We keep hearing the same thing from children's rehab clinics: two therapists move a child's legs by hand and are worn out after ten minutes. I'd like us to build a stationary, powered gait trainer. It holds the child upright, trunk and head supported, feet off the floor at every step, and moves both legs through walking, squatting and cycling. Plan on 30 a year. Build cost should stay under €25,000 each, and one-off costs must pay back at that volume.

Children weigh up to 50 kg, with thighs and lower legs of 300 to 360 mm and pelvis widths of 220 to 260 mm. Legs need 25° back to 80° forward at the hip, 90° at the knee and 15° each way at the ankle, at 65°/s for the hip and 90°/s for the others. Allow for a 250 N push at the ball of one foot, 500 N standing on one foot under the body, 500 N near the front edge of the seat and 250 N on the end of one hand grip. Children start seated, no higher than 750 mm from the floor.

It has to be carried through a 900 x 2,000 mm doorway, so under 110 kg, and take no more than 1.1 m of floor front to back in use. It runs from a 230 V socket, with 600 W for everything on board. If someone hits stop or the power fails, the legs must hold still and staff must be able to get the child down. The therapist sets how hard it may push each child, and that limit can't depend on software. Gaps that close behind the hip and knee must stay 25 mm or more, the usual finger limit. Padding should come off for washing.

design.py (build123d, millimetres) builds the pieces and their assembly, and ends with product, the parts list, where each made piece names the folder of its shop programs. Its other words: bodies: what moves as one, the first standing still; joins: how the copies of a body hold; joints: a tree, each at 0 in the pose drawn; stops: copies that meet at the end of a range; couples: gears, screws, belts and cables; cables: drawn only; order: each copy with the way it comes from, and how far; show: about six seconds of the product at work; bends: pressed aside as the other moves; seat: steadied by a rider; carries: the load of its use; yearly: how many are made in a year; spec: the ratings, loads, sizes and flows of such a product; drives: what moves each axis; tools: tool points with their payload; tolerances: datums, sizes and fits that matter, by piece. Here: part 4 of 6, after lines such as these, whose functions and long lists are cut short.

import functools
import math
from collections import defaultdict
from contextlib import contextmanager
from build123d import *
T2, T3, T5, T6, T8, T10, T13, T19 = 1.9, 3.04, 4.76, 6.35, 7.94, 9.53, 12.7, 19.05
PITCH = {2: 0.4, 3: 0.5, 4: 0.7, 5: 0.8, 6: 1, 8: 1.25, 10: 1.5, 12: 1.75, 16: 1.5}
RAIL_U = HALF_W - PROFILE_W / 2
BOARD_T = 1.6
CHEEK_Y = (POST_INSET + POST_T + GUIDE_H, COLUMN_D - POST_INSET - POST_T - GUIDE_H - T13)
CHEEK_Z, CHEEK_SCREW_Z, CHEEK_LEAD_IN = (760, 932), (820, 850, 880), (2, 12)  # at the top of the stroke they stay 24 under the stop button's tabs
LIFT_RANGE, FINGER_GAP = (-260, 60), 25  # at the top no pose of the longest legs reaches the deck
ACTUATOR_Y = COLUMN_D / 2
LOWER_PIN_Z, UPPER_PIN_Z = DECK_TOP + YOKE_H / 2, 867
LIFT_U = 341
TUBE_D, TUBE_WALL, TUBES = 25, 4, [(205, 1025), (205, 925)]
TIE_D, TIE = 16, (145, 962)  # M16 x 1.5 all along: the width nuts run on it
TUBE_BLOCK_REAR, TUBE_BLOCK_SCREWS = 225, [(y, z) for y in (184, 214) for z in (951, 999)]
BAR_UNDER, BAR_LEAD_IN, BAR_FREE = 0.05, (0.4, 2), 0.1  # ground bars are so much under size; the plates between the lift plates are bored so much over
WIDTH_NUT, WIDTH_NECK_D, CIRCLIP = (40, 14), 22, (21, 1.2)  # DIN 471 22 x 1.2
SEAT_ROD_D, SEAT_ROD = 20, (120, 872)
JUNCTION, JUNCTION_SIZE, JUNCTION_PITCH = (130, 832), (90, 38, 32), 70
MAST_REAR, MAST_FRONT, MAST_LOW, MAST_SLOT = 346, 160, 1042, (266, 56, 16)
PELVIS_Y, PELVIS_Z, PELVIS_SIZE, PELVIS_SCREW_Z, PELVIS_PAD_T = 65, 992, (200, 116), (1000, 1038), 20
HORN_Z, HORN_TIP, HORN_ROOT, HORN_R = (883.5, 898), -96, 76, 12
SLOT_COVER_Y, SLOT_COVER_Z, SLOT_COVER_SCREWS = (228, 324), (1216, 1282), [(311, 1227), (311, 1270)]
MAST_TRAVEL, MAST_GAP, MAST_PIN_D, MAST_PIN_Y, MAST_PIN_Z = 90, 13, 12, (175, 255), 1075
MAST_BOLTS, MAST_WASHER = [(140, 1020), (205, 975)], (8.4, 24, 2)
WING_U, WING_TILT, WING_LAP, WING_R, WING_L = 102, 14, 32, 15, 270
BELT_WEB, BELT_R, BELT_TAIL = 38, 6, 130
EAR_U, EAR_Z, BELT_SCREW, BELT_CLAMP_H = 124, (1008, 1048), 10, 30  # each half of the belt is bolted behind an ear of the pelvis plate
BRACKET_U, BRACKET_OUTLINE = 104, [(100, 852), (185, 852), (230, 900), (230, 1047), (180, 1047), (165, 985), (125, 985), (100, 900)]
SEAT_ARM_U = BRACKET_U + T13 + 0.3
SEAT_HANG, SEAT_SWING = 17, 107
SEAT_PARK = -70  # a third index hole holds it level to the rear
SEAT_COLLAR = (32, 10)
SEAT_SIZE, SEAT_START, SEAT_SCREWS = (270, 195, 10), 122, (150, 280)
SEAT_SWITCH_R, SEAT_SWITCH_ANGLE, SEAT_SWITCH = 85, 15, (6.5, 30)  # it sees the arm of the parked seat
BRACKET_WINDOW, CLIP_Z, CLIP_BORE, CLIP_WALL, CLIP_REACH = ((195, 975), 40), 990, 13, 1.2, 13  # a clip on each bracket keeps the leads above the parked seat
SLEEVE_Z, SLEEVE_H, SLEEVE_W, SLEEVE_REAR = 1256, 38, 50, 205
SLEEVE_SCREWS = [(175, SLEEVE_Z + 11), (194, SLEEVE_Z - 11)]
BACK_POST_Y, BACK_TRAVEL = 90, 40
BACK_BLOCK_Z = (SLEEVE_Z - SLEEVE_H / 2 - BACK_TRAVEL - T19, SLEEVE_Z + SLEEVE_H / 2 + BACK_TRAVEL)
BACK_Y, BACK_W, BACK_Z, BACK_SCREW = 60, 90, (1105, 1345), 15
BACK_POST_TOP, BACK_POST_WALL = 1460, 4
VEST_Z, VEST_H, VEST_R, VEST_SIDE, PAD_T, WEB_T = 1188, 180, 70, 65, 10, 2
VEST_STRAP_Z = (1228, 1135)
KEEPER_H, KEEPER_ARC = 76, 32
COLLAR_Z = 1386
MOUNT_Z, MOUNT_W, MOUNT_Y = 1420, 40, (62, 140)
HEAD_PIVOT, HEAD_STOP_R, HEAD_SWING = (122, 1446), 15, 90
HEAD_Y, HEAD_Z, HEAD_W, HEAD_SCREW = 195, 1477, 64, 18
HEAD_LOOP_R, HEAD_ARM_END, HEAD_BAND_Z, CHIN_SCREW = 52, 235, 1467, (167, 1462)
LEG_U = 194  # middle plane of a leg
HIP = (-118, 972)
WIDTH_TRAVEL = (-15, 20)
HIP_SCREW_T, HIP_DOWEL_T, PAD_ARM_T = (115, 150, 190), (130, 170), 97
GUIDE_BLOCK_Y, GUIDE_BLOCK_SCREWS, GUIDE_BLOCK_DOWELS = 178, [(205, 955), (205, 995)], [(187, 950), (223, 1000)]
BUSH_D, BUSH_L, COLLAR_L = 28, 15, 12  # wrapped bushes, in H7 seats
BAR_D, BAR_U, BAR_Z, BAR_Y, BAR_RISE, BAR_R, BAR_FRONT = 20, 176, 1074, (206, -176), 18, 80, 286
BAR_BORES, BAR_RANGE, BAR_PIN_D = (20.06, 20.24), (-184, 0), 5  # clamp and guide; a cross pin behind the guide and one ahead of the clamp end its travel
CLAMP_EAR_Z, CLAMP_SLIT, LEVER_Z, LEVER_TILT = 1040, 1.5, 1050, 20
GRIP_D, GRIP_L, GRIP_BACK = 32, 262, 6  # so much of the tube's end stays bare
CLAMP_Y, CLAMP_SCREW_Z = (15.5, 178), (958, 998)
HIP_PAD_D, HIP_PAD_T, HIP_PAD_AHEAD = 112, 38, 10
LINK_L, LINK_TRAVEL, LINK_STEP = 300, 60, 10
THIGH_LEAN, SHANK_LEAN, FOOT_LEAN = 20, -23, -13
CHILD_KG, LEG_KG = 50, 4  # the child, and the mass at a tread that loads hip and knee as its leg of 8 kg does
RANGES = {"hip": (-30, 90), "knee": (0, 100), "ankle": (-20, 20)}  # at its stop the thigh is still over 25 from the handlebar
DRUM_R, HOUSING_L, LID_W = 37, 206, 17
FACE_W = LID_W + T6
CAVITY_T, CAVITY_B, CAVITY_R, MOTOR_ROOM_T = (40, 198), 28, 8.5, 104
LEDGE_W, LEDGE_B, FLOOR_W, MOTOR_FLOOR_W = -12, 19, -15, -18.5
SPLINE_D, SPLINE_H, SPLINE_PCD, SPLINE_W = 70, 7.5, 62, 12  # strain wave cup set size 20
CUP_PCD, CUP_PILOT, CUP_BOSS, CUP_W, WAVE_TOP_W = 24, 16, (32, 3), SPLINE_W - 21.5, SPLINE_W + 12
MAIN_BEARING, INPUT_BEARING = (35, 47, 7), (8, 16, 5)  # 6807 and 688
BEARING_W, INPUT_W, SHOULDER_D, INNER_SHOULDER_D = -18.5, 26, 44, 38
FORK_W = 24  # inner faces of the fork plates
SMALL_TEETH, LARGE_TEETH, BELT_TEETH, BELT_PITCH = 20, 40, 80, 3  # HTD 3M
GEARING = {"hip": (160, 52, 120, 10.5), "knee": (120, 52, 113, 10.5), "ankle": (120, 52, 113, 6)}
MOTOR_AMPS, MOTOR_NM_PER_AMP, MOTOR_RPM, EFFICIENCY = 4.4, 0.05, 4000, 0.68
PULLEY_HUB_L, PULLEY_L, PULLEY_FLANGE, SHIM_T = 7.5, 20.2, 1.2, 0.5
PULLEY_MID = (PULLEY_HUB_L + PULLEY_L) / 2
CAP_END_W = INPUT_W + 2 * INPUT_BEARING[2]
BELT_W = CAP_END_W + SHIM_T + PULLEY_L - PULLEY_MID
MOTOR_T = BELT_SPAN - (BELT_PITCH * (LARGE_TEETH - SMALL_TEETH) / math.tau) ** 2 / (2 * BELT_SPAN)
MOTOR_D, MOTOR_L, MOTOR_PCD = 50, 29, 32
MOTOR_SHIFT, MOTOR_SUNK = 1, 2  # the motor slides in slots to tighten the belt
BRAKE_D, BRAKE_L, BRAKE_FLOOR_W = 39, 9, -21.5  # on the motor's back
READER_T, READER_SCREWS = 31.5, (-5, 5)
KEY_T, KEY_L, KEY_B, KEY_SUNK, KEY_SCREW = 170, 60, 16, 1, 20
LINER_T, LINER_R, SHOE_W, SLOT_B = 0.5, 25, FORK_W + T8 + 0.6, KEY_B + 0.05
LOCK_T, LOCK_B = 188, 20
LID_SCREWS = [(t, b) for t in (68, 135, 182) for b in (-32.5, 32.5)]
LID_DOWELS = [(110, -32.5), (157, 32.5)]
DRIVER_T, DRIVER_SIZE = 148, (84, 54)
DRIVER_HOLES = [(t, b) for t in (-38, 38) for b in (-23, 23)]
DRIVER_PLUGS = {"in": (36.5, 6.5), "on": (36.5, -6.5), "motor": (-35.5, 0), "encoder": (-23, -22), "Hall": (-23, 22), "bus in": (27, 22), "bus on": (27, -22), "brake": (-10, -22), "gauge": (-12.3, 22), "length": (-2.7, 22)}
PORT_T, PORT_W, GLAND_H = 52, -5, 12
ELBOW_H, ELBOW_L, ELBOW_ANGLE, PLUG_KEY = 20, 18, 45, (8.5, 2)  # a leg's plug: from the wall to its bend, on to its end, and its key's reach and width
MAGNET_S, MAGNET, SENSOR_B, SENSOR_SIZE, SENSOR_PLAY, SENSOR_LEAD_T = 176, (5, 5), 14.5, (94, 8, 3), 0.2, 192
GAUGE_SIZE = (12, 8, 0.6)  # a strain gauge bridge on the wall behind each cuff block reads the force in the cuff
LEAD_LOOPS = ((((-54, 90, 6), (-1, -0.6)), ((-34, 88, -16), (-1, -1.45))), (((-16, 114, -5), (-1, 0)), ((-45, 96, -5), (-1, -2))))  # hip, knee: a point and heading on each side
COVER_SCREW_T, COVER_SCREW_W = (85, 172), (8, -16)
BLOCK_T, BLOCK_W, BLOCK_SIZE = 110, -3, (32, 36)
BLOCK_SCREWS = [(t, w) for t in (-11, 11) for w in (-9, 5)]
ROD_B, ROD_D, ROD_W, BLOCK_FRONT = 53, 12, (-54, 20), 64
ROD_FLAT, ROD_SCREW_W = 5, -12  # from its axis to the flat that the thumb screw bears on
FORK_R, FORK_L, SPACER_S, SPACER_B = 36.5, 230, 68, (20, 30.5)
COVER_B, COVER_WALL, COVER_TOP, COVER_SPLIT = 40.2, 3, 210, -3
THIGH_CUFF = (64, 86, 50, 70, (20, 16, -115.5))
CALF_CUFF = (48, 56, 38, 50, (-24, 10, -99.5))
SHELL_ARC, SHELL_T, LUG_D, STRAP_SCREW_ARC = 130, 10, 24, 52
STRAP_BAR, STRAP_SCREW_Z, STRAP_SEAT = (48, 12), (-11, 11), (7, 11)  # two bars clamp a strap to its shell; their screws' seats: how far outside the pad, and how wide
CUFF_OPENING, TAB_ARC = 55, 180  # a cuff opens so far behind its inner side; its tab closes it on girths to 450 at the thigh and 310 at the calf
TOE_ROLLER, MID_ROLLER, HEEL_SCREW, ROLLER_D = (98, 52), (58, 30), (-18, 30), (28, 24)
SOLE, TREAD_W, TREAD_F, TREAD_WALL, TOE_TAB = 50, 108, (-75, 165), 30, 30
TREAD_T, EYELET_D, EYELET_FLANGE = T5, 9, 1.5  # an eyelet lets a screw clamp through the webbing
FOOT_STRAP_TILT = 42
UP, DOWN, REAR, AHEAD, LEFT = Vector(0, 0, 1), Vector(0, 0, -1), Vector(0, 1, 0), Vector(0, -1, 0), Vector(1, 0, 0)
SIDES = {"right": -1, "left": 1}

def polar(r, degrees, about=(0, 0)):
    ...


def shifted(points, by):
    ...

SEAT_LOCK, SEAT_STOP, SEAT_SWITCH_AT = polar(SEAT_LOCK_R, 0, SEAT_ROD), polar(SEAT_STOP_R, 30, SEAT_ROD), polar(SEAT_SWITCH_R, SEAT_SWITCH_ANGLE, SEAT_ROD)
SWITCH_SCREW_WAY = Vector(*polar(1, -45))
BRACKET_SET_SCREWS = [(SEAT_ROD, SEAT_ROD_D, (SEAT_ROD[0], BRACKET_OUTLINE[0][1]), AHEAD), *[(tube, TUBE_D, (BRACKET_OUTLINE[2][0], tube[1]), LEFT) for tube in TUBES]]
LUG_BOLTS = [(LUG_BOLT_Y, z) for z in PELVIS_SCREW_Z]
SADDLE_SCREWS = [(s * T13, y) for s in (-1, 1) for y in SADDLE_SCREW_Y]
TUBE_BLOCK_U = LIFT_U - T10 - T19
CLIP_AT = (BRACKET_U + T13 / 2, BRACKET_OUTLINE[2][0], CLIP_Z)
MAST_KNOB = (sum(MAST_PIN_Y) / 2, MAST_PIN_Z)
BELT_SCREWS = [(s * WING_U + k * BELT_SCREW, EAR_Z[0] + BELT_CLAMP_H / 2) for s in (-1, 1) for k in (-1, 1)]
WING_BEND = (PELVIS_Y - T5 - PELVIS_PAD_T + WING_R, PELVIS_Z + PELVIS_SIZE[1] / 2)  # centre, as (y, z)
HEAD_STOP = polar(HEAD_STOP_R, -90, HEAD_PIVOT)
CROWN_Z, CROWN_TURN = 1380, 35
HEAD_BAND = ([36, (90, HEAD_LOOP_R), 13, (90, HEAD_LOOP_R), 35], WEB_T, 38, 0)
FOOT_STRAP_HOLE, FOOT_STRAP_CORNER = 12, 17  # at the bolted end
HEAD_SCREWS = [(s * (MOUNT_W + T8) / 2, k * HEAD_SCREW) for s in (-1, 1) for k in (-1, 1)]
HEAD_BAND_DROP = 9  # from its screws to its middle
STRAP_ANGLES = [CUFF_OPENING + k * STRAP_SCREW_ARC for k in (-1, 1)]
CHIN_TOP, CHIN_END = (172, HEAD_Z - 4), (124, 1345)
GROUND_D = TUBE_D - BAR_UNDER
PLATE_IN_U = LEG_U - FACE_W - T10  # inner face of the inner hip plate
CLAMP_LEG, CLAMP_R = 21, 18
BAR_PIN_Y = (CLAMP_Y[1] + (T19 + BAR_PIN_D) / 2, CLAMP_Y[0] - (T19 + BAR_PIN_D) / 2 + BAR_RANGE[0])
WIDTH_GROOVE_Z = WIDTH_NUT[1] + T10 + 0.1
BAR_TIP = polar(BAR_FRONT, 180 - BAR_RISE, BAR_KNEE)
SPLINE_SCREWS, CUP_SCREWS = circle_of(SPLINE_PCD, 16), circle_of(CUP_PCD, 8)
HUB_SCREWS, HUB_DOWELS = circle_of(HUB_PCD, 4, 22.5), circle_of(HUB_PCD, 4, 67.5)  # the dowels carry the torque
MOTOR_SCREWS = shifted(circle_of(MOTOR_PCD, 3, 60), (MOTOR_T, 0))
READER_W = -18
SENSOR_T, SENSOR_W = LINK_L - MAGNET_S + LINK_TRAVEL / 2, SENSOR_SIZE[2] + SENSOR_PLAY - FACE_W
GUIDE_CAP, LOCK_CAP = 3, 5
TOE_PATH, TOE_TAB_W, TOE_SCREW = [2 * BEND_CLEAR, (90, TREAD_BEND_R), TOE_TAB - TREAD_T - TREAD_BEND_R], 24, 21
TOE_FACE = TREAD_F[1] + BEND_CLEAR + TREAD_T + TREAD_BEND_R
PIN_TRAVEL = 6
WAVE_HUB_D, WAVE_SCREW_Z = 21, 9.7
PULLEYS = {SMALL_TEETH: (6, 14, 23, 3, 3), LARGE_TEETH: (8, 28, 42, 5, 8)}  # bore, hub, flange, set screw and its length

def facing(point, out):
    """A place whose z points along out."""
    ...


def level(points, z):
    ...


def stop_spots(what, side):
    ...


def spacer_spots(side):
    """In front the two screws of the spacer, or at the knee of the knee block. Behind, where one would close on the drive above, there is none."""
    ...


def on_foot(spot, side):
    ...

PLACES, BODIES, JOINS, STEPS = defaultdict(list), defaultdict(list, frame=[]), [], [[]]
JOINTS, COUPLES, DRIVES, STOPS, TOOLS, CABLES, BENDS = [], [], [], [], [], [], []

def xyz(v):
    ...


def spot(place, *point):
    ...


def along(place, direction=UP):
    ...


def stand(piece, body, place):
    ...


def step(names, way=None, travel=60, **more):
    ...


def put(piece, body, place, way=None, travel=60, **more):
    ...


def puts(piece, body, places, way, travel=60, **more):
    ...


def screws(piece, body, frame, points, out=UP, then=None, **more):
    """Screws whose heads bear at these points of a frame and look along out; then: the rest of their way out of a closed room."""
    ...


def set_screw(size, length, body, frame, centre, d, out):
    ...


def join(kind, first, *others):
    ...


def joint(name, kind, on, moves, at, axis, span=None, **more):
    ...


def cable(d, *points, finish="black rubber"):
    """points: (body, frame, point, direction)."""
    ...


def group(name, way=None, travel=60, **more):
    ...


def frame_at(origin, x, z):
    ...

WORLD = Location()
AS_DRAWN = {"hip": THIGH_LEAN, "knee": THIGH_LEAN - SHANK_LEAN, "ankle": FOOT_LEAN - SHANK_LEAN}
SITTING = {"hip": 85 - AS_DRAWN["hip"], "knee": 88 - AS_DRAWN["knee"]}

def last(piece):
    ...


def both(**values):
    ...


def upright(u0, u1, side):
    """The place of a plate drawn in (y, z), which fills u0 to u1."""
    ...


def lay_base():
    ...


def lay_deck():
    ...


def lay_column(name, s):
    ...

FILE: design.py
def leg_frames(s):
    """For hip, knee and ankle: the frame of the drive, and that of the link which it turns."""
    leans, at, frames = (90, THIGH_LEAN, SHANK_LEAN, FOOT_LEAN), HIP, []
    for above, below in zip(leans, leans[1:]):
        frames.append([frame_at((s * LEG_U, *at), (0, *polar(1, 90 - a)), LEFT * s) for a in (above, below)])
        at = polar(-LINK_L, 90 - below, at)
    return frames


def inlet_port(drive, s):
    return drive * frame_at((HOUSING_L, 0, PORT_W + 3), AHEAD * s, LEFT)


def flank_port(drive, b):
    return drive * frame_at((PORT_T, b * DRUM_R, PORT_W), -LEFT, REAR * b)


def bearing(number, inner, outer, place, way):
    return step([stand(f"Bearing {number} inner ring", inner, place), stand(f"Bearing {number} outer ring", outer, place)], way, 30)


def lay_cartridge(name, s, drive, link, fixed, moved):
    """The drive of one joint, built on the bench. Its screws are set with thread locker. Each bearing is pressed on one ring, and finds its place on the other in retaining compound."""
    out, w, what = along(drive), lambda value: drive * Pos(0, 0, value), name.split()[1]
    shaft_body, rotor_body, joint_name = f"{name} input", f"{name} motor", what.title()
    housing = put("Hip housing" if what == "hip" else "Link housing", fixed, drive)
    with group(f"{name} hub", -out, 40):
        hub = put("Output hub", moved, link)
        inner, outer = bearing(6807, moved, fixed, w(BEARING_W), out)
        join("press", hub, inner)
        join("glue", hub, put("Encoder ring", moved, link * Pos(0, 0, 0.7 - FORK_W), -out, 20))
    join("glue", housing, outer)
    put("Encoder reader", fixed, drive * Pos(READER_T, 0, READER_W) * Rot(180, 0, 0), -out, 20)
    screws("Cap screw M2x6", fixed, drive, [(READER_T, b, READER_W - 2.7) for b in READER_SCREWS], DOWN)
    cup = put(f"{joint_name} flexspline", moved, link * Pos(0, 0, SPLINE_W), out, 50)
    screws("Cap screw M5x10", moved, link, level(CUP_SCREWS, CUP_W + CUP_BOSS[1]))
    put(f"{joint_name} circular spline", fixed, w(SPLINE_W), out, 30)
    with group(f"{name} cap", out, 30):  # pressed up on its own, with a sleeve behind the inner rings
        cap = put("Bearing cap", fixed, drive)
        rings = [bearing(688, shaft_body, fixed, w(INPUT_W + k * INPUT_BEARING[2]), out) for k in range(2)]
        with group(f"{name} wave generator", -out, 50):
            shaft = put("Input shaft", shaft_body, drive)
            wave = put(f"{joint_name} wave generator", shaft_body, w(SPLINE_W), -out, 30)
            for way in (LEFT, REAR):
                set_screw(3, 6, shaft_body, drive, (0, 0, SPLINE_W + WAVE_SCREW_Z), 8, way)
        put("Large washer M4", shaft_body, w(SPLINE_W - 1), -out, 15)
        screws("Button screw M4x8", shaft_body, drive, [(0, 0, SPLINE_W - 1)], DOWN)
    for inner, outer in rings:
        join("glue", cap, outer)
        join("press", shaft, inner)
    screws("Sunk screw M3x20", fixed, drive, level(SPLINE_SCREWS, FACE_W))
    if what != "hip":
        join("glue", housing, put("Cuff gauge", fixed, drive * frame_at((BLOCK_T, s * CAVITY_B, BLOCK_W), LEFT, AHEAD * s), out, 40))
    put("Driver board", fixed, drive * Pos(DRIVER_T, 0, LEDGE_W), out)
    screws("Cap screw M3x6", fixed, drive, level(shifted(DRIVER_HOLES, (DRIVER_T, 0)), LEDGE_W + BOARD_T))
    if what != "hip":
        join("glue", housing, put("Length sensor", fixed, drive * Pos(SENSOR_T, SENSOR_B, SENSOR_W), -out, 20))
    # A drive is wired before its lid goes on: knee and ankle carry their own lead, whose plugs for the board pass the gland's hole; the sockets have pigtails
    put("Leg socket" if what == "hip" else "Cable gland", fixed, inlet_port(drive, s), along(drive, LEFT), 20)
    for b in (-1, 1):
        put("Leg socket" if b == s and what != "ankle" else "Port plug", fixed, flank_port(drive, b), along(drive, REAR * b), 20)
    join("press", housing, *puts("Dowel 4x12", fixed, [drive * Pos(*p, LID_W - 6) for p in LID_DOWELS], out, 20))
    motor = drive * Pos(MOTOR_T, 0, LID_W)
    with group(f"{name} lid", out, 60):
        put("Drive lid", fixed, drive)
        stator, rotor, _ = step([stand("Motor stator", fixed, motor), stand("Motor rotor", rotor_body, motor), stand("Motor brake", fixed, motor)], -out, 50)
        screws("Button screw M3x10", fixed, drive, level(MOTOR_SCREWS, FACE_W - MOTOR_SUNK))  # at knee and ankle they are reached with the link drawn out
    screws("Sunk screw M3x12", fixed, drive, level(LID_SCREWS, FACE_W))
    joint(shaft_body, "hinge", fixed, shaft_body, drive.position, -LEFT)
    joint(rotor_body, "hinge", fixed, rotor_body, motor.position, -LEFT)
    ratio, amps = GEARING[what][0] * LARGE_TEETH / SMALL_TEETH, GEARING[what][3]
    per_amp = MOTOR_NM_PER_AMP * ratio * EFFICIENCY
    DRIVES.append({"joint": name, "by": [stator, rotor], "rated": int(MOTOR_AMPS * per_amp), "peak": int(amps * per_amp), "speed": int(6 * MOTOR_RPM / ratio), "brake": True})
    lay_drive_leads(s, drive, fixed, what)
    return wave, cup


def lay_drive_leads(s, drive, body, what):
    """The cores in a housing. Those to the next drive pass under the motor's rim, round its brake, to the front socket."""
    here = lambda p, way: (body, drive, p, way)
    plug = lambda name, way=DOWN, pin=0: here((DRIVER_T + DRIVER_PLUGS[name][0], DRIVER_PLUGS[name][1] + pin, LEDGE_W + BOARD_T), way)
    by_brake = lambda r, angle, w, turn: here((*polar(r, angle, (MOTOR_T, 0)), w), (*polar(1, angle + 90 * turn), 0))
    gland, rim = HOUSING_L - 6, MOTOR_T + MOTOR_D / 2
    for k, colour in ((1, "red"), (-1, "black")):  # power in, 1.5 mm2
        cable(2.4, here((gland, 1.3 * k, PORT_W + 3), (-1, 0.3, 0.4)), plug("in", pin=2.5 * k), finish=f"{colour} rubber")
    cable(2, here((gland, 1, PORT_W + 5), (-1, 0.4, 0.3)), here((DRIVER_T + 37, 12, PORT_W + 9), (-1, 1, 0)), plug("bus in"))
    for k in (-1, 0, 1):  # phases, 1 mm2
        cable(2, here((rim, 4 * k, 3), LEFT), plug("motor", pin=4 * k))
    cable(1.2, here((rim, 0, 9), (1, 0.6, 0)), plug("Hall"))
    cable(1.6, here((*polar(BRAKE_D / 2, -15, (MOTOR_T, 0)), -16), (1, -0.6, 0)), here((100.5, -10, -8), (0.2, -0.2, 1)), here((112, -15, 3), (1, -0.3, 0)), plug("brake"))
    cable(1.2, here((READER_T + 5.8, 0, -20.5), LEFT), here((49, 4 * s, -17.5), (1, s, 0.2)), *[by_brake(21.5, a * s, -17.5, -s) for a in (135, 90)], here((92, 23 * s, -16.5), (1, 0, 0.3)),
          here((100, 22 * s, -5), (0.4, -0.2 * s, 1)), here((112, 6 * s - 12, 9), (1, -0.6 - 0.6 * s, 0)), plug("encoder"))
    if what != "hip":
        cable(1.2, here((BLOCK_T, s * (CAVITY_B - GAUGE_SIZE[2]), BLOCK_W), (0.3, -s, 0.5)), here((124, 8 + 14 * s, 11), (1, 0.6 - 0.6 * s, 0)), plug("gauge"))
        cable(1.2, here((SENSOR_LEAD_T, SENSOR_B, SENSOR_W), UP), here((SENSOR_LEAD_T + 0.5, SENSOR_B, -6), UP), here((170, 18, 12), (-1, 0.2, 0)), plug("length"))
    if what == "ankle":  # the bus ends in a wire loop with a resistor of 240 ohm
        t, b = DRIVER_T + DRIVER_PLUGS["bus on"][0], DRIVER_PLUGS["bus on"][1]
        cable(1, plug("bus on", (0, -0.3, 1), -0.6), here((t, b - 4, 3), UP), here((t, b + 4, 3), DOWN), plug("bus on", (0, -0.3, -1), 0.6))
        return
    cores = ((2.4, "red", plug("on", UP, 2.5), 21.8, 13, (1.3, -1)), (2.4, "black", plug("on", UP, -2.5), 24.3, 16, (-1.3, -1)), (2, "black", plug("bus on", UP), 26.7, 19, (0, 2)))
    for d, colour, start, r, b, (dt, dw) in cores:
        cable(d, start, here((160, -8 - s * b / 2, 8), (-1, 0, 0)), here((116, -s * b, 6), (-1, -0.1 * s, -0.2)), here((101, -s * (b + 4), -6), (-0.5, -0.15 * s, -1)), here((88, -s * (b + 7), -15), (-1, -0.2 * s, -0.15)),
              *[by_brake(r, -s * a, -15.2, -s) for a in (110, 170)], here((MOTOR_T - r + 0.4, 13 * s, -14), (0.1, s, 0.35)), here((PORT_T + dt, s * (DRUM_R - 6), PORT_W + dw), (0, s, 0.15)), finish=f"{colour} rubber")


def lay_belt(name, drive, fixed, parts, sense):
    out, pulleys = along(drive), []
    put("Shim ring", f"{name} input", drive * Pos(0, 0, CAP_END_W), out, 30)
    for teeth, body, t in ((LARGE_TEETH, f"{name} input", 0), (SMALL_TEETH, f"{name} motor", MOTOR_T)):
        (bore, _, _, size, length), place = PULLEYS[teeth], drive * Pos(t, 0, BELT_W + PULLEY_MID) * Rot(180, 0, 0)
        pulleys.append(put(f"Pulley {teeth}", body, place, out, 40))
        for way in (LEFT, REAR):
            set_screw(size, length, body, place, (0, 0, PULLEY_HUB_L / 2), bore, way)
    belt = put("Timing belt", fixed, drive * Pos(0, 0, BELT_W), in_place="wound")  # it is endless, and slides on together with the small pulley
    COUPLES.append({"follows": f"{name} input", "drive": name, "ratio": -GEARING[name.split()[1]][0] * sense, "between": list(parts), "unit": True})
    COUPLES.append({"follows": f"{name} motor", "drive": f"{name} input", "between": pulleys[::-1], "belt": belt})


def lay_cuff(name, s, body, block, cuff, kind):
    """block: the place of the rod's block, in a frame whose y times s points forward."""
    r, (t, b, w), up = cuff[0], cuff[4], along(block, LEFT)
    centre = block * frame_at((t, s * b, w), UP, LEFT) * Rot(90 - 90 * s, 0, 0)  # angles run from the outer side to the rear
    wrap = centre * Rot(0, 0, -CUFF_OPENING)
    with group(f"{name} cuff", -along(block), 80):
        shell = put(f"{name.split()[0].title()} {kind.lower()} shell", body, block)
        join("glue", shell, put("Cuff rod", body, block * Pos(0, s * ROD_B) * Rot(0, 0, 90 - 90 * s), along(block), 40))
        strap = put(f"{kind} strap", body, wrap, up, 100)
        for angle in STRAP_ANGLES:
            bar = wrap * frame_at(polar(r - T3, angle), UP, polar(1, angle))
            put("Strap bar", body, bar, -along(bar), 10)
            screws("Button screw M5x10", body, bar, [(z, 0, T3 + STRAP_SEAT[0]) for z in STRAP_SCREW_Z])
        join("sew", strap, put(f"{kind} tab", body, centre * Rot(0, 0, (SHELL_ARC + TAB_ARC) / 2 + 5), up, 100))  # sewn to one end of the strap, it closes on the other with hook and loop tape
        join("glue", strap, put(f"{kind} pad", body, wrap, up, 100))  # hook and loop tape
    screws("Cuff screw", body, block, [(0, s * (ROD_B + ROD_FLAT + 8), ROD_SCREW_W)], REAR * s)  # loosened, it lets the cuff slide along its rod; that joint is left out


def lay_plates(name, s, drive, link, fixed, moved):
    """The two plates that a drive turns."""
    out, (side, what) = along(drive), name.split()
    foot = what == "ankle"
    with group(f"{name} inner plate", -out, 30):
        plate = put(f"{side.title()} inner foot plate" if foot else f"{side.title()} {what} inner fork", moved, link)
        join("press", plate, *puts("Stop pin", moved, [link * Pos(*p, -FORK_W) for p in stop_spots(what, s)], out, 20))
        join("press", plate, *puts("Dowel 5x12", moved, [link * Pos(*p, -FORK_W - 7.5) for p in HUB_DOWELS], out, 20))
        if not foot:
            join("glue", plate, put("Length magnet", moved, link * Pos(-MAGNET_S, SENSOR_B, -FORK_W - 0.2 - MAGNET[1]), out, 20))
    screws("Sunk screw M4x14", moved, link, level(HUB_SCREWS, -FORK_W - T8), DOWN)
    if foot:
        spots = [on_foot(TOE_ROLLER, s), on_foot(MID_ROLLER, s)]
        for piece, p in zip(("Toe roller", "Mid roller"), spots):
            put(piece, moved, link * Pos(*p), out)
    else:
        spots = spacer_spots(s)
        put("Knee block" if what == "knee" else "Fork spacer", moved, link * Pos(-SPACER_S, 0) * Rot(0, 0, 90 - 90 * s), out)
    screw = "Sunk screw M6x20" if foot else "Sunk screw M4x16"
    screws(screw, moved, link, level(spots[:1] if foot else spots, -FORK_W - T8), DOWN)
    with group(f"{name} outer plate", out, 50):
        plate = put(f"{side.title()} outer foot plate" if foot else "Outer fork", moved, link)
        inner, outer = bearing(6807, fixed, moved, drive * Pos(0, 0, FORK_W), -out)
    join("press", plate, outer)
    join("glue", next(n for n in BODIES[fixed] if n.startswith("Bearing cap")), inner)
    screws(screw, moved, link, level(spots, FORK_W + T8))
    return plate


def lay_foot(name, s, link):
    body, out, face = f"{name} foot", along(link), -FORK_W - T8
    tread = link * frame_at((-SOLE - TREAD_T, 0, face - TREAD_W / 2), DOWN * s, LEFT)
    plate = put("Tread", body, tread, -out, 30)
    walls = ((face - TREAD_T, DOWN), (face - TREAD_W + TREAD_T, UP))
    for p, screw in zip((MID_ROLLER, HEEL_SCREW), ("Button screw M6x25", "Button screw M6x16")):
        at = on_foot(p, s)
        for (w, way), half, piece in zip(walls, ("Foot strap", "Foot flap"), (screw, "Button screw M6x20")):
            put(half, body, link * Pos(*at) * Rot(0, 0, s * FOOT_STRAP_TILT) * frame_at((-FOOT_STRAP_HOLE, 0, w), LEFT, way), in_place="tied")
            seat = link * facing((*at, w), way) * Pos(0, 0, WEB_T)
            put("Strap eyelet", body, seat, along(seat), 10)
            screws(piece, body, seat, [(0, 0, EYELET_FLANGE)])
        join("glue", last("Foot strap"), last("Foot flap"))  # hook and loop tape
        screws("Strap knob", body, link, [(*at, face - TREAD_W)], DOWN)
    screws("Toe knob", body, tread, [(0, TOE_FACE, TOE_SCREW)], REAR)
    TOOLS.append({"on": plate, "at": spot(tread, 0, 40, TREAD_T), "payload_kg": LEG_KG})


def lay_carrier(name, s):
    """Hip plates with the hip's drive between them; threaded on the guide tubes, while its width nut is spun along the tie rod."""
    body, nut_body, (drive, link) = f"{name} carrier", f"{name} width nut", leg_frames(s)[0]
    out, middle = LEFT * s, frame_at((s * LEG_U, 0, 0), REAR, LEFT)
    dowels = lambda k: [drive * facing((t, 0, k * (FACE_W + T10)), DOWN * k) for t in HIP_DOWEL_T]
    with group(f"{name} carrier", out, 260):
        parts = lay_cartridge(f"{name} hip", s, drive, link, body, f"{name} thigh fork")
        with group(f"{name} outer hip plate", out, 50):
            plate = put("Hip plate", body, upright(LEG_U + FACE_W, LEG_U + FACE_W + T10, s))
            join("press", plate, *puts("Dowel 6x16", body, dowels(1), -out, 20))
        screws("Button screw M5x16", body, drive, [(t, 0, FACE_W + T10) for t in HIP_SCREW_T])
        with group(f"{name} guide block", -out, 60):
            block = put("Guide block", body, middle)
            for k in (-1, 1):
                join("press", block, *puts("Guide bush", body, [middle * facing((*p, k * FACE_W), DOWN * k) for p in TUBES], LEFT * k, 25))
            join("press", block, *puts("Dowel 8x65", body, [middle * Pos(*p, -32.5) for p in GUIDE_BLOCK_DOWELS], LEFT, 70))
        with group(f"{name} inner hip plate", -out, 30):
            plate = put("Hip plate", body, upright(PLATE_IN_U, PLATE_IN_U + T10, s))
            join("press", plate, *puts("Dowel 6x16", body, dowels(-1), out, 20))
            wheel = facing((s * (PLATE_IN_U - WIDTH_NUT[1]), *TIE), out)
            nut = put("Width nut", nut_body, wheel, -out, 20)
            join("snap", nut, put("Circlip", nut_body, wheel * Pos(0, 0, WIDTH_GROOVE_Z), out, 10))
        screws("Button screw M5x16", body, drive, [(t, 0, -FACE_W - T10) for t in HIP_SCREW_T[1:]], DOWN)
        for k in (-1, 1):
            screws("Button screw M8x25", body, middle, level(GUIDE_BLOCK_SCREWS, k * (FACE_W + T10)), UP * k)
        for piece, y in zip(("Bar clamp", "Bar guide"), CLAMP_Y):
            put(piece, body, frame_at((0, y + s * T19 / 2, 0), out, AHEAD * s), UP, 120)
            screws("Button screw M6x30", body, WORLD, [(s * (PLATE_IN_U - CLAMP_LEG), y, z) for z in CLAMP_SCREW_Z], -out)
    knob = screws("Star knob", body, middle, [(TUBES[1][0] + GROUND_D / 2 + 20, TUBES[1][1], 0)], LEFT)[0]
    joint(f"{name} width", "slide", "lift", body, (s * LEG_U, *TUBES[1]), out, WIDTH_TRAVEL, holds_by=[knob, "Guide tube-2"])
    feed = PITCH[TIE_D] / 360
    joint(nut_body, "hinge", body, nut_body, wheel.position, out, [round(v / feed) for v in WIDTH_TRAVEL])
    COUPLES.append({"follows": f"{name} width", "drive": nut_body, "ratio": feed, "between": ["Tie rod-1", nut]})
    return parts


def lay_collar(s, u):
    place = frame_at((min(s * u, s * (u + COLLAR_L)), *TUBES[1]), REAR, LEFT)
    name = put("Stop collar", "lift", place, LEFT * s, 260)
    set_screw(6, 8, "lift", place, (0, 0, COLLAR_L / 2), GROUND_D, LEFT)
    return name


def lay_mast():
    """The mast runs on two pins in the slots of its cheeks, and a knob draws it against the left one."""
    half, outside = T13 / 2, MAST_GAP / 2 + T13
    cheeks = [upright(MAST_GAP / 2, outside, s) for s in (-1, 1)]
    put("Mast cheek", "lift", cheeks[0], -LEFT, 360)
    puts("Cheek spacer", "lift", [facing((-MAST_GAP / 2, *p), LEFT) for p in MAST_BOLTS], LEFT, 20)
    with group("mast", LEFT, 30):
        mast = put("Mast", "mast", upright(-half, half, 1))
        pins = puts("Dowel 12x38", "mast", [facing((-19, y, MAST_PIN_Z), LEFT) for y in MAST_PIN_Y], LEFT, 40)
        join("press", mast, *pins)
        put("Slot cover", "mast", upright(half, half + T3, 1), LEFT, 20)
        screws("Button screw M4x16", "mast", WORLD, [(-half, *p) for p in SLOT_COVER_SCREWS], -LEFT)
        for s in (-1, 1):
            put("Pelvis lug", "mast", upright(half, half + T13, s), LEFT * s, 20)
        through_bolts("mast", half + T13, LUG_BOLTS)
    cheek = put("Mast cheek", "lift", cheeks[1], LEFT, 360)
    through_bolts("lift", outside, MAST_BOLTS)
    for place in cheeks:
        for tube in TUBES:
            set_screw(6, 20, "lift", place, (*tube, half), GROUND_D, LEFT)
    washer = put("Large washer M8", "mast", facing((outside, *MAST_KNOB), LEFT), LEFT, 20)
    screws("Mast knob", "mast", WORLD, [(outside + MAST_WASHER[2], *MAST_KNOB)], LEFT)
    joint("back depth", "slide", "lift", "mast", (0, *MAST_KNOB), AHEAD, (0, MAST_TRAVEL), holds_by=[washer, cheek])
    STOPS.extend({"joint": "back depth", "at": at, "between": [pin, cheek]} for at, pin in zip((MAST_TRAVEL, 0), pins))


def through_bolts(body, u, spots):
    screws("Cap screw M6x50", body, WORLD, [(-u, *p) for p in spots], -LEFT)
    puts("Lock nut M6", body, [facing((u, *p), LEFT) for p in spots], LEFT, 20)

def lay_seat_bracket(name, s):
    """Two nuts on the tie rod give it its place."""
    place, out, pin_body = upright(BRACKET_U, BRACKET_U + T13, s), LEFT * s, f"{name} seat pin"
    put("Thin nut M16", "lift", facing((s * BRACKET_U, *TIE), -out), out, 260)
    with group(f"{name} seat bracket", out, 260):
        bracket = put("Seat bracket", "lift", place)
        join("press", bracket, put("Dowel 8x20", "lift", facing((s * BRACKET_U, *SEAT_STOP), out), out, 30))
        lock = facing((s * BRACKET_U, *SEAT_LOCK), -out)
        housing, pin = step([stand("Seat plunger body", "lift", lock), stand("Seat plunger pin", pin_body, lock)], -out, 30)
        joint(pin_body, "slide", "lift", pin_body, lock.position, -out, (0, PIN_TRAVEL), holds_by=[pin, housing])
        if s < 0:
            put("Seat switch", "lift", facing((s * (BRACKET_U + T13 - 0.3), *SEAT_SWITCH_AT), -out), -out, 30)
            set_screw(4, 6, "lift", place, (*SEAT_SWITCH_AT, T13 / 2), SEAT_SWITCH[0], SWITCH_SCREW_WAY)
    put("Thin nut M16", "lift", facing((s * (BRACKET_U + T13), *TIE), out), out, 260)
    return pin


def lay_lift_plate(name, s):
    """Plate and block are screwed together on two mandrels, and slide over the ends of the tubes."""
    out = LEFT * s
    put("Thin nut M16", "lift", facing((s * TUBE_BLOCK_U, *TIE), -out), out, 50)
    with group(f"{name} lift plate", out, 40):
        put("Lift plate", "lift", upright(LIFT_U - T10, LIFT_U, s))
        put("Tube block", "lift", upright(TUBE_BLOCK_U, TUBE_BLOCK_U + T19, s), -out, 20)
        screws("Cap screw M6x28", "lift", WORLD, [(s * TUBE_BLOCK_U, *p) for p in TUBE_BLOCK_SCREWS], -out)
    screws("Cap screw M6x40", "lift", WORLD, [(s * (TUBE_BLOCK_U + T19 / 2), TUBE_BLOCK_REAR, z) for _, z in TUBES], REAR)
    put("Thin nut M16", "lift", facing((s * (TUBE_BLOCK_U + T19), *TIE), out), out, 20)


def lay_lift():
    across = lambda p: facing((0, *p), LEFT)
    hips, arms = {}, []
    with group("lift frame", UP, 800):
        puts("Guide tube", "lift", [frame_at((0, *p), REAR, LEFT) for p in TUBES], UP)
        lay_mast()
        put("Tie rod", "lift", across(TIE), LEFT, 380)
        pins = [lay_seat_bracket(name, s) for name, s in SIDES.items()]
        put("Seat rod", "lift", across(SEAT_ROD), LEFT, 480)
        for s in (-1, 1):
            for centre, d, _, out in BRACKET_SET_SCREWS:
                set_screw(6, 10, "lift", upright(BRACKET_U, BRACKET_U + T13, s), (*centre, T13 / 2), d - BAR_UNDER, out)
            arms.append(put("Seat arm", "seat", upright(SEAT_ARM_U, SEAT_ARM_U + T10, s) * Pos(*SEAT_ROD) * Rot(0, 0, SEAT_HANG - 90), LEFT * s, 260))
            place = frame_at((s * (SEAT_ARM_U + T10 + 0.3), *SEAT_ROD), AHEAD, LEFT * s)
            put("Seat collar", "lift", place, LEFT * s, 260)
            set_screw(4, 6, "lift", place, (0, 0, SEAT_COLLAR[1] / 2), SEAT_ROD_D - BAR_UNDER, LEFT)
        for name, s in SIDES.items():
            inner = lay_collar(s, PLATE_IN_U + WIDTH_TRAVEL[0] - COLLAR_L)
            hips[name] = lay_carrier(name, s)
            outer = lay_collar(s, LEG_U + FACE_W + T10 + WIDTH_TRAVEL[1])
            count = len(PLACES["Hip plate"])
            STOPS.extend({"joint": f"{name} width", "at": at, "between": [f"Hip plate-{n}", stop]} for at, n, stop in zip(WIDTH_TRAVEL, (count, count - 1), (inner, outer)))
            lay_lift_plate(name, s)
    for s in (-1, 1):  # the set screws take up the tubes' play when the lift plates stand on the cheeks' ledges and are screwed to them
        for y, way in zip(CHEEK_Y, (AHEAD, REAR)):
            screws("Button screw M6x20", "lift", WORLD, [(s * (LIFT_U - T10), y + T13 / 2, z) for z in CHEEK_SCREW_Z], LEFT * -s, (0, way * 500))
        for tube in TUBES:
            set_screw(6, 20, "lift", upright(LIFT_U - T10, LIFT_U, s), (*tube, T10 / 2), GROUND_D, LEFT)
    box = frame_at((T10 - LIFT_U, *JUNCTION), REAR, LEFT)
    put("Junction box", "lift", box, DOWN, 60)
    screws("Button screw M4x10", "lift", box, [(k * JUNCTION_PITCH / 2, 0, 4) for k in (-1, 1)], then=(20, REAR * 400))
    seat = Pos(0, *SEAT_ROD) * Rot(SEAT_HANG + 90, 0, 0) * Rot(0, 0, 180)
    put("Seat", "seat", seat, along(seat), 30)
    screws("Sunk screw M5x20", "seat", seat, [(s * (SEAT_ARM_U + T10 / 2), y, SEAT_SIZE[2]) for s in (-1, 1) for y in SEAT_SCREWS])
    for s in (-1, 1):
        place = frame_at((s * CLIP_AT[0], *CLIP_AT[1:]), UP, REAR)
        put("Lead clip", "lift", place, REAR, 20)
        screws("Button screw M4x10", "lift", place, [(0, 0, 2 * CLIP_WALL)])
    # The child's weight is on the saddle; the hips flex to their end and lift the thighs off the seat, so its pins are drawn without load
    joint("seat", "hinge", "lift", "seat", (0, *SEAT_ROD), -LEFT, (SEAT_PARK, SEAT_SWING), holds_by=[pins[0], arms[0]], after=both(**{"seat pin": PIN_TRAVEL}, **SITTING))
    return hips


def hip_inlet(s):
    return inlet_port(leg_frames(s)[0][0], s)


def plug_end(body, place, sense=1):
    """Where the lead leaves a leg's plug, as a point of a cable."""
    x, z = polar(1, 90 - ELBOW_ANGLE)
    return body, place, (ELBOW_L * x, 0, ELBOW_H + ELBOW_L * z), (sense * x, 0, sense * z)


def lay_leg(name, s, parts):
    frames, out = leg_frames(s), LEFT * s
    fixed_bodies = [f"{name} {n}" for n in ("carrier", "thigh", "shank")]
    moved_bodies = [f"{name} {n}" for n in ("thigh fork", "shank fork", "foot")]
    for k, (what, (drive, link), fixed, moved) in enumerate(zip(RANGES, frames, fixed_bodies, moved_bodies)):
        label, sense, up = f"{name} {what}", -1 if what == "knee" else 1, along(drive, LEFT)
        if k:
            with group(f"{label} drive", -up, 200):
                parts = lay_cartridge(label, s, drive, link, fixed, moved)
                for turn in (0, 180):
                    put("Slide liner", fixed, drive * Rot(turn, 0, 0) * Pos(KEY_T, 0, FACE_W), along(drive * Rot(turn, 0, 0)), 45)
            for piece, turn, cap in (("Guide shoe", 180, GUIDE_CAP), ("Lock shoe", 0, LOCK_CAP)):
                place = drive * Rot(turn, 0, 0) * Pos(KEY_T, 0)
                put(piece, fixed, place, along(place), 20)
                screws("Sunk screw M5x20", fixed, place, [(n * KEY_SCREW, 0, SHOE_W + cap) for n in (-1, 1)])
            lock, pin_body = drive * Pos(LOCK_T, -s * LOCK_B, SHOE_W + LOCK_CAP), f"{fixed} pin"
            housing, pin = step([stand("Length plunger body", fixed, lock), stand("Length plunger pin", pin_body, lock)], out, 25)
            joint(pin_body, "slide", fixed, pin_body, lock.position, out, (0, PIN_TRAVEL), holds_by=[pin, housing])
            joint(f"{fixed} length", "slide", moved_bodies[k - 1], fixed, spot(drive, KEY_T, 0, 0), -up, (0, LINK_TRAVEL), holds_by=[pin, fork], after={pin_body: PIN_TRAVEL})
        # until the seat switch sees the seat parked, the controller keeps the hips between sitting and their end
        joint(label, "hinge", fixed, moved, drive.position, -LEFT * sense, [a - AS_DRAWN[what] for a in RANGES[what]], **({} if k else {"after": {"seat": SEAT_PARK}}))
        fork = lay_plates(label, s, drive, link, fixed, moved)
        lay_belt(label, drive, fixed, parts, sense)
        if k:
            block = drive * Pos(BLOCK_T, 0)
            put("Cuff block", fixed, block * Rot(0, 0, 90 - 90 * s), along(drive, REAR * s), 30)
            screws("Button screw M4x35", fixed, block, [(t, s * BLOCK_FRONT, w) for t, w in BLOCK_SCREWS], REAR * s)
            put(f"{name.title()} outer cover", fixed, drive, out, 70)
            put(f"{name.title()} inner cover", fixed, drive, -out, 50)
        else:
            put("Hip cover", fixed, drive, out, 90)
        for b in (-1, 1):
            screws("Button screw M3x8", fixed, drive, [(t, b * COVER_B, w) for t in COVER_SCREW_T[:2 if k else 1] for w in COVER_SCREW_W], REAR * b, (120, REAR * 500) if k == 0 and b != s else None)
    lay_foot(name, s, frames[2][1])
    put("Leg plug", fixed_bodies[0], hip_inlet(s), path=[xyz(REAR * 6), xyz(UP * 120)])
    # the leads that loop round the front of hip and knee, with slack for the whole range at the longest setting
    for k in (0, 1):
        (drive, link), below, here = frames[k], frames[k + 1][0], fixed_bodies[k]
        plug = flank_port(drive, s)
        put("Leg plug", here, plug, along(plug), 20)
        end = [(fixed_bodies[k + 1], below, (HOUSING_L + t, 0, PORT_W + 3), -LEFT) for t in (GLAND_H, -6)]
        loop = [(body, frame, (t, s * b, w), (dt, s * db, 0)) for body, frame, ((t, b, w), (dt, db)) in zip((here, moved_bodies[k]), (drive, link), LEAD_LOOPS[k])]
        cable(9, plug_end(here, plug), *loop, (moved_bodies[k], link, (-47.5, s * 14, PORT_W + 3), (-0.5, -s * 0.87, 0)), *end)


def lay_fittings(name, s):
    (drive, _), body, out = leg_frames(s)[0], f"{name} carrier", LEFT * s
    arm = drive * Pos(0, 0, -FACE_W - T10) * Rot(180, 0, 0)
    plate = put("Pad arm", body, arm, -out, 20)
    screws("Button screw M5x12", body, arm, [(PAD_ARM_T, 0, T5)])
    screws("Button screw M5x20", body, arm, [(HIP_SCREW_T[0], 0, T5)])
    join("glue", plate, put("Hip pad", body, arm * Pos(-HIP_PAD_AHEAD, 0, T5), -out, 20))  # hook and loop tape
    moved = f"{name} handlebar"
    bar = put("Handlebar", moved, Pos(s * BAR_U, 0, 0), AHEAD, 220)
    pin = put("Dowel 5x28", moved, Pos(s * BAR_U, BAR_PIN_Y[0], BAR_Z - 14), UP, 30)
    front_pin = put("Dowel 5x24", moved, Pos(s * BAR_U, BAR_PIN_Y[1], BAR_Z - 14), UP, 30)  # flush on top
    put("Bar lever", body, frame_at((s * (BAR_U + CLAMP_R), CLAMP_Y[0], LEVER_Z), (0, *polar(1, 180 - LEVER_TILT)), out), out, 40)
    tip = facing((s * BAR_U, *BAR_TIP), (0, *polar(1, 180 - BAR_RISE)))
    join("press", bar, pin, front_pin, put("Grip", moved, tip * Pos(0, 0, -GRIP_L - GRIP_BACK), along(tip), 280), put("Bar plug", moved, tip, along(tip), 20))
    join("press", bar, put("Bar plug", moved, facing((s * BAR_U, BAR_Y[0], BAR_Z), REAR), REAR, 16))
    clamp, guide = (next(n for n in BODIES[body] if n.startswith(piece)) for piece in ("Bar clamp", "Bar guide"))
    joint(moved, "slide", body, moved, (s * BAR_U, CLAMP_Y[0], BAR_Z), AHEAD, BAR_RANGE, holds_by=[clamp, bar])  # with the lever loose it can also be turned
    STOPS.extend({"joint": moved, "at": at, "between": pair} for at, pair in zip(BAR_RANGE, ([front_pin, clamp], [pin, guide])))


def lay_cuffs(name, s):
    frames = leg_frames(s)
    lay_cuff(f"{name} thigh", s, f"{name} thigh", frames[1][0] * Pos(BLOCK_T, 0), THIGH_CUFF, "Thigh")
    lay_cuff(f"{name} calf", s, f"{name} shank fork", frames[1][1] * Pos(-SPACER_S, 0), CALF_CUFF, "Calf")
    lay_cuff(f"{name} shin", s, f"{name} shank", frames[2][0] * Pos(BLOCK_T, 0), CALF_CUFF, "Calf")


def lay_belt_half(s):
    """The webbing is bolted behind an ear of the pelvis plate; it runs under the padded wing, and folds back over it."""
    strap = put("Belt strap", "mast", frame_at((s * WING_U, PELVIS_Y, EAR_Z[0]), UP, REAR), REAR, 20)
    put("Belt clamp", "mast", frame_at((s * WING_U, PELVIS_Y + WEB_T, EAR_Z[0] + BELT_CLAMP_H / 2), LEFT, REAR), DOWN, 40)
    screws("Sunk screw M5x14", "mast", WORLD, [(x, PELVIS_Y - T5, z) for x, z in BELT_SCREWS if x * s > 0], AHEAD)
    place = frame_at((s * WING_U, PELVIS_Y - T5 - PELVIS_PAD_T - PAD_T, WING_BEND[1] - WING_LAP), UP, REAR)
    wing = put("Belt wing", "mast", place, LEFT * s, 80)
    tail = place * Pos(WING_LAP, 0, WING_R + PAD_T) * Rot(0, WING_TILT - 90, 0) * Pos(WING_L - BELT_TAIL + 30, 0, -WING_R - PAD_T - WEB_T) * Rot(180, 0, 0)
    join("glue", strap, wing)  # hook and loop tape
    join("sew", strap, put("Belt buckle", "mast", tail, UP, 20))


def lay_back():
    front = lambda y, z: frame_at((0, y, z), LEFT, AHEAD)
    with group("pelvic belt", UP, 140):
        plate = put("Pelvis plate", "mast", front(PELVIS_Y, 0))
        for s in (-1, 1):
            lay_belt_half(s)
    screws("Sunk screw M5x16", "mast", WORLD, [(s * T13, PELVIS_Y - T5, z) for s in (-1, 1) for z in PELVIS_SCREW_Z], AHEAD)
    join("glue", plate, put("Pelvis pad", "mast", front(PELVIS_Y - T5, PELVIS_Z), path=[xyz(DOWN * (WING_LAP + 2)), xyz(AHEAD * 60)]))  # hook and loop tape
    saddle = put("Saddle plate", "mast", Pos(0, 0, HORN_Z[1]), UP, 20)
    screws("Sunk screw M4x10", "mast", WORLD, level(SADDLE_SCREWS, HORN_Z[1] + T3))
    join("glue", saddle, put("Saddle pad", "mast", Pos(0, 0, HORN_Z[1] + T3), UP, 15))  # hook and loop tape
    sleeve = put("Back sleeve", "mast", Pos(0, BACK_POST_Y, SLEEVE_Z), AHEAD, 60)
    screws("Button screw M5x60", "mast", WORLD, [(SLEEVE_W / 2, *p) for p in SLEEVE_SCREWS], LEFT)
    puts("Lock nut M5", "mast", [facing((-SLEEVE_W / 2, *p), -LEFT) for p in SLEEVE_SCREWS], -LEFT, 20)
    post_at = Pos(0, BACK_POST_Y, 0)
    tube = put("Back post", "back", post_at, UP, 120)
    wheel = put("Handwheel", "mast", facing((0, MAST_REAR + 3, SLEEVE_Z), REAR), REAR, 260)
    for z, way, at in zip(BACK_BLOCK_Z, (DOWN, UP), (BACK_TRAVEL, -BACK_TRAVEL)):
        block = put("Back block", "back", post_at * Pos(0, 0, z), way, 25 if way == DOWN else 160)
        set_screw(6, 10, "back", post_at, (0, 0, z + T19 / 2), TUBE_D - 0.04, LEFT)
        STOPS.append({"joint": "back height", "at": at, "between": [block, sleeve]})
    joint("back height", "slide", "mast", "back", (0, BACK_POST_Y, SLEEVE_Z), UP, (-BACK_TRAVEL, BACK_TRAVEL), holds_by=[wheel, tube])
    plate = put("Back plate", "back", front(BACK_Y, 0), AHEAD, 20)
    screws("Sunk screw M5x14", "back", WORLD, [(s * BACK_SCREW, BACK_Y - T5, z + T19 / 2) for s in (-1, 1) for z in BACK_BLOCK_Z], AHEAD)
    vest = put("Vest", "back", front(BACK_Y - T5, VEST_Z), AHEAD, 20)
    join("glue", plate, vest)  # hook and loop tape
    for z in VEST_STRAP_Z:
        strap = put("Vest strap", "back", front(BACK_Y + WEB_T, z), in_place="tied")  # passed behind the plate and buckled
        join("glue", vest, strap)  # hook and loop tape
        join("sew", strap, put("Buckle", "back", front(BACK_Y - T5 - 2 * (VEST_R + PAD_T) - VEST_SIDE - WEB_T, z), AHEAD, 20))
    corner = (-BACK_W / 2, BACK_Y - T5 - PAD_T - VEST_R - VEST_SIDE, VEST_STRAP_Z[0])
    join("sew", "Vest strap-1", put("Strap keeper", "back", Pos(corner) * Rot(0, 0, 270 - KEEPER_ARC / 2), AHEAD, 20))
    put("Post collar", "back", post_at * Pos(0, 0, COLLAR_Z), UP, 90)
    set_screw(6, 8, "back", post_at, (0, 0, COLLAR_Z + 11), TUBE_D - 0.04, LEFT)
    mount = put("Head mount", "back", Pos(0, 0, MOUNT_Z), UP, 50)
    set_screw(6, 16, "back", post_at, (0, 0, (MOUNT_Z + BACK_POST_TOP) / 2), TUBE_D - 0.04, AHEAD)
    join("press", tube, put("Post plug", "back", post_at * Pos(0, 0, BACK_POST_TOP), UP, 16))
    join("press", mount, put("Dowel 6x55", "back", facing((-27.5, *HEAD_STOP), LEFT), LEFT, 60))
    arms = [put(f"{name.title()} head arm", "headrest", upright(MOUNT_W / 2, MOUNT_W / 2 + T8, s), LEFT * s, 20) for name, s in SIDES.items()]
    put("Clamping lever", "headrest", frame_at((MOUNT_W / 2 + T8, *HEAD_PIVOT), REAR, LEFT), LEFT, 70)
    place = Pos(0, HEAD_Y, HEAD_Z)
    shell = put("Head shell", "headrest", place, UP, 20)
    screws("Sunk screw M4x12", "headrest", place, level(HEAD_SCREWS, T3))
    join("glue", shell, put("Head pad", "headrest", place * Pos(0, 0, T3), UP, 40))  # hook and loop tape
    loop = frame_at((0, HEAD_ARM_END, HEAD_BAND_Z - HEAD_BAND_DROP), LEFT, REAR)
    upper = put("Head band", "headrest", loop, REAR, 20)
    screws("Button screw M4x10", "headrest", WORLD, [(s * (MOUNT_W + T8) / 2, HEAD_ARM_END + WEB_T, HEAD_BAND_Z) for s in (-1, 1)], REAR)
    join("sew", upper, put("Brow band", "headrest", loop * Pos(0, HEAD_BAND[2] - 4, WEB_T), DOWN, 20))
    (flat, _, side, *_), out = HEAD_BAND[0], Vector(*polar(1, 180 - CROWN_TURN))
    corner = Vector(-flat, HEAD_ARM_END + WEB_T + HEAD_LOOP_R + side, CROWN_Z)
    join("sew", upper, put("Crown strap", "headrest", frame_at(corner + out * (HEAD_LOOP_R + 2 * WEB_T), UP, -out), in_place="tied"))
    face = MOUNT_W / 2 + T8
    chin = put("Chin strap", "headrest", upright(face, face + WEB_T, -1), -LEFT, 20)
    screws("Button screw M4x10", "headrest", WORLD, [(-face - WEB_T, *CHIN_SCREW)], -LEFT)
    lean = math.degrees(math.atan2(CHIN_TOP[1] - CHIN_END[1], CHIN_TOP[0] - CHIN_END[0]))
    join("sew", chin, put("Small buckle", "headrest", frame_at((-face - WEB_T, *polar(40, lean, CHIN_END)), (0, *polar(1, lean)), -LEFT), -LEFT, 20))
    joint("headrest", "hinge", "back", "headrest", (0, *HEAD_PIVOT), LEFT, (0, HEAD_SWING), holds_by=[arms[0], mount])  # the lever draws both arms against the mount


lay_base()
actuators = [lay_column(name, s) for name, s in SIDES.items()]
# It runs only while a button of the console is held, and long legs walk at its top; before it goes down the controller folds the legs and brakes them.
# From the links' lengths and the joints' angles the controller keeps the feet 50 above the deck, and a finger's gap from the parked seat and the hanging leads.
# It also bends the knees before the depth, from the toes to the parked seat, passes 1.1 m.
joint("lift", "slide", "frame", "lift", (-RAIL_U, ACTUATOR_Y, UPPER_PIN_Z), UP, LIFT_RANGE, after=both(**SITTING))
DRIVES.append({"joint": "lift", "by": list(actuators[0]), "rated": 3000, "peak": 3000, "speed": 16, "brake": True})
TOOLS.append({"on": "Saddle plate-1", "at": [0, HIP[0], BAR_Z], "payload_kg": CHILD_KG - 2 * LEG_KG})  # the rest of the child rides on cuffs and treads
hip_parts = lay_lift()
for name, s in SIDES.items():
    lay_leg(name, s, hip_parts[name])
for name, s in SIDES.items():
    lay_fittings(name, s)
    lay_cuffs(name, s)
lay_back()
lay_deck()
FERRITE_AT = (-RAIL_U, 385, 112)
put("Ferrite", "frame", Pos(*FERRITE_AT), REAR, 30)
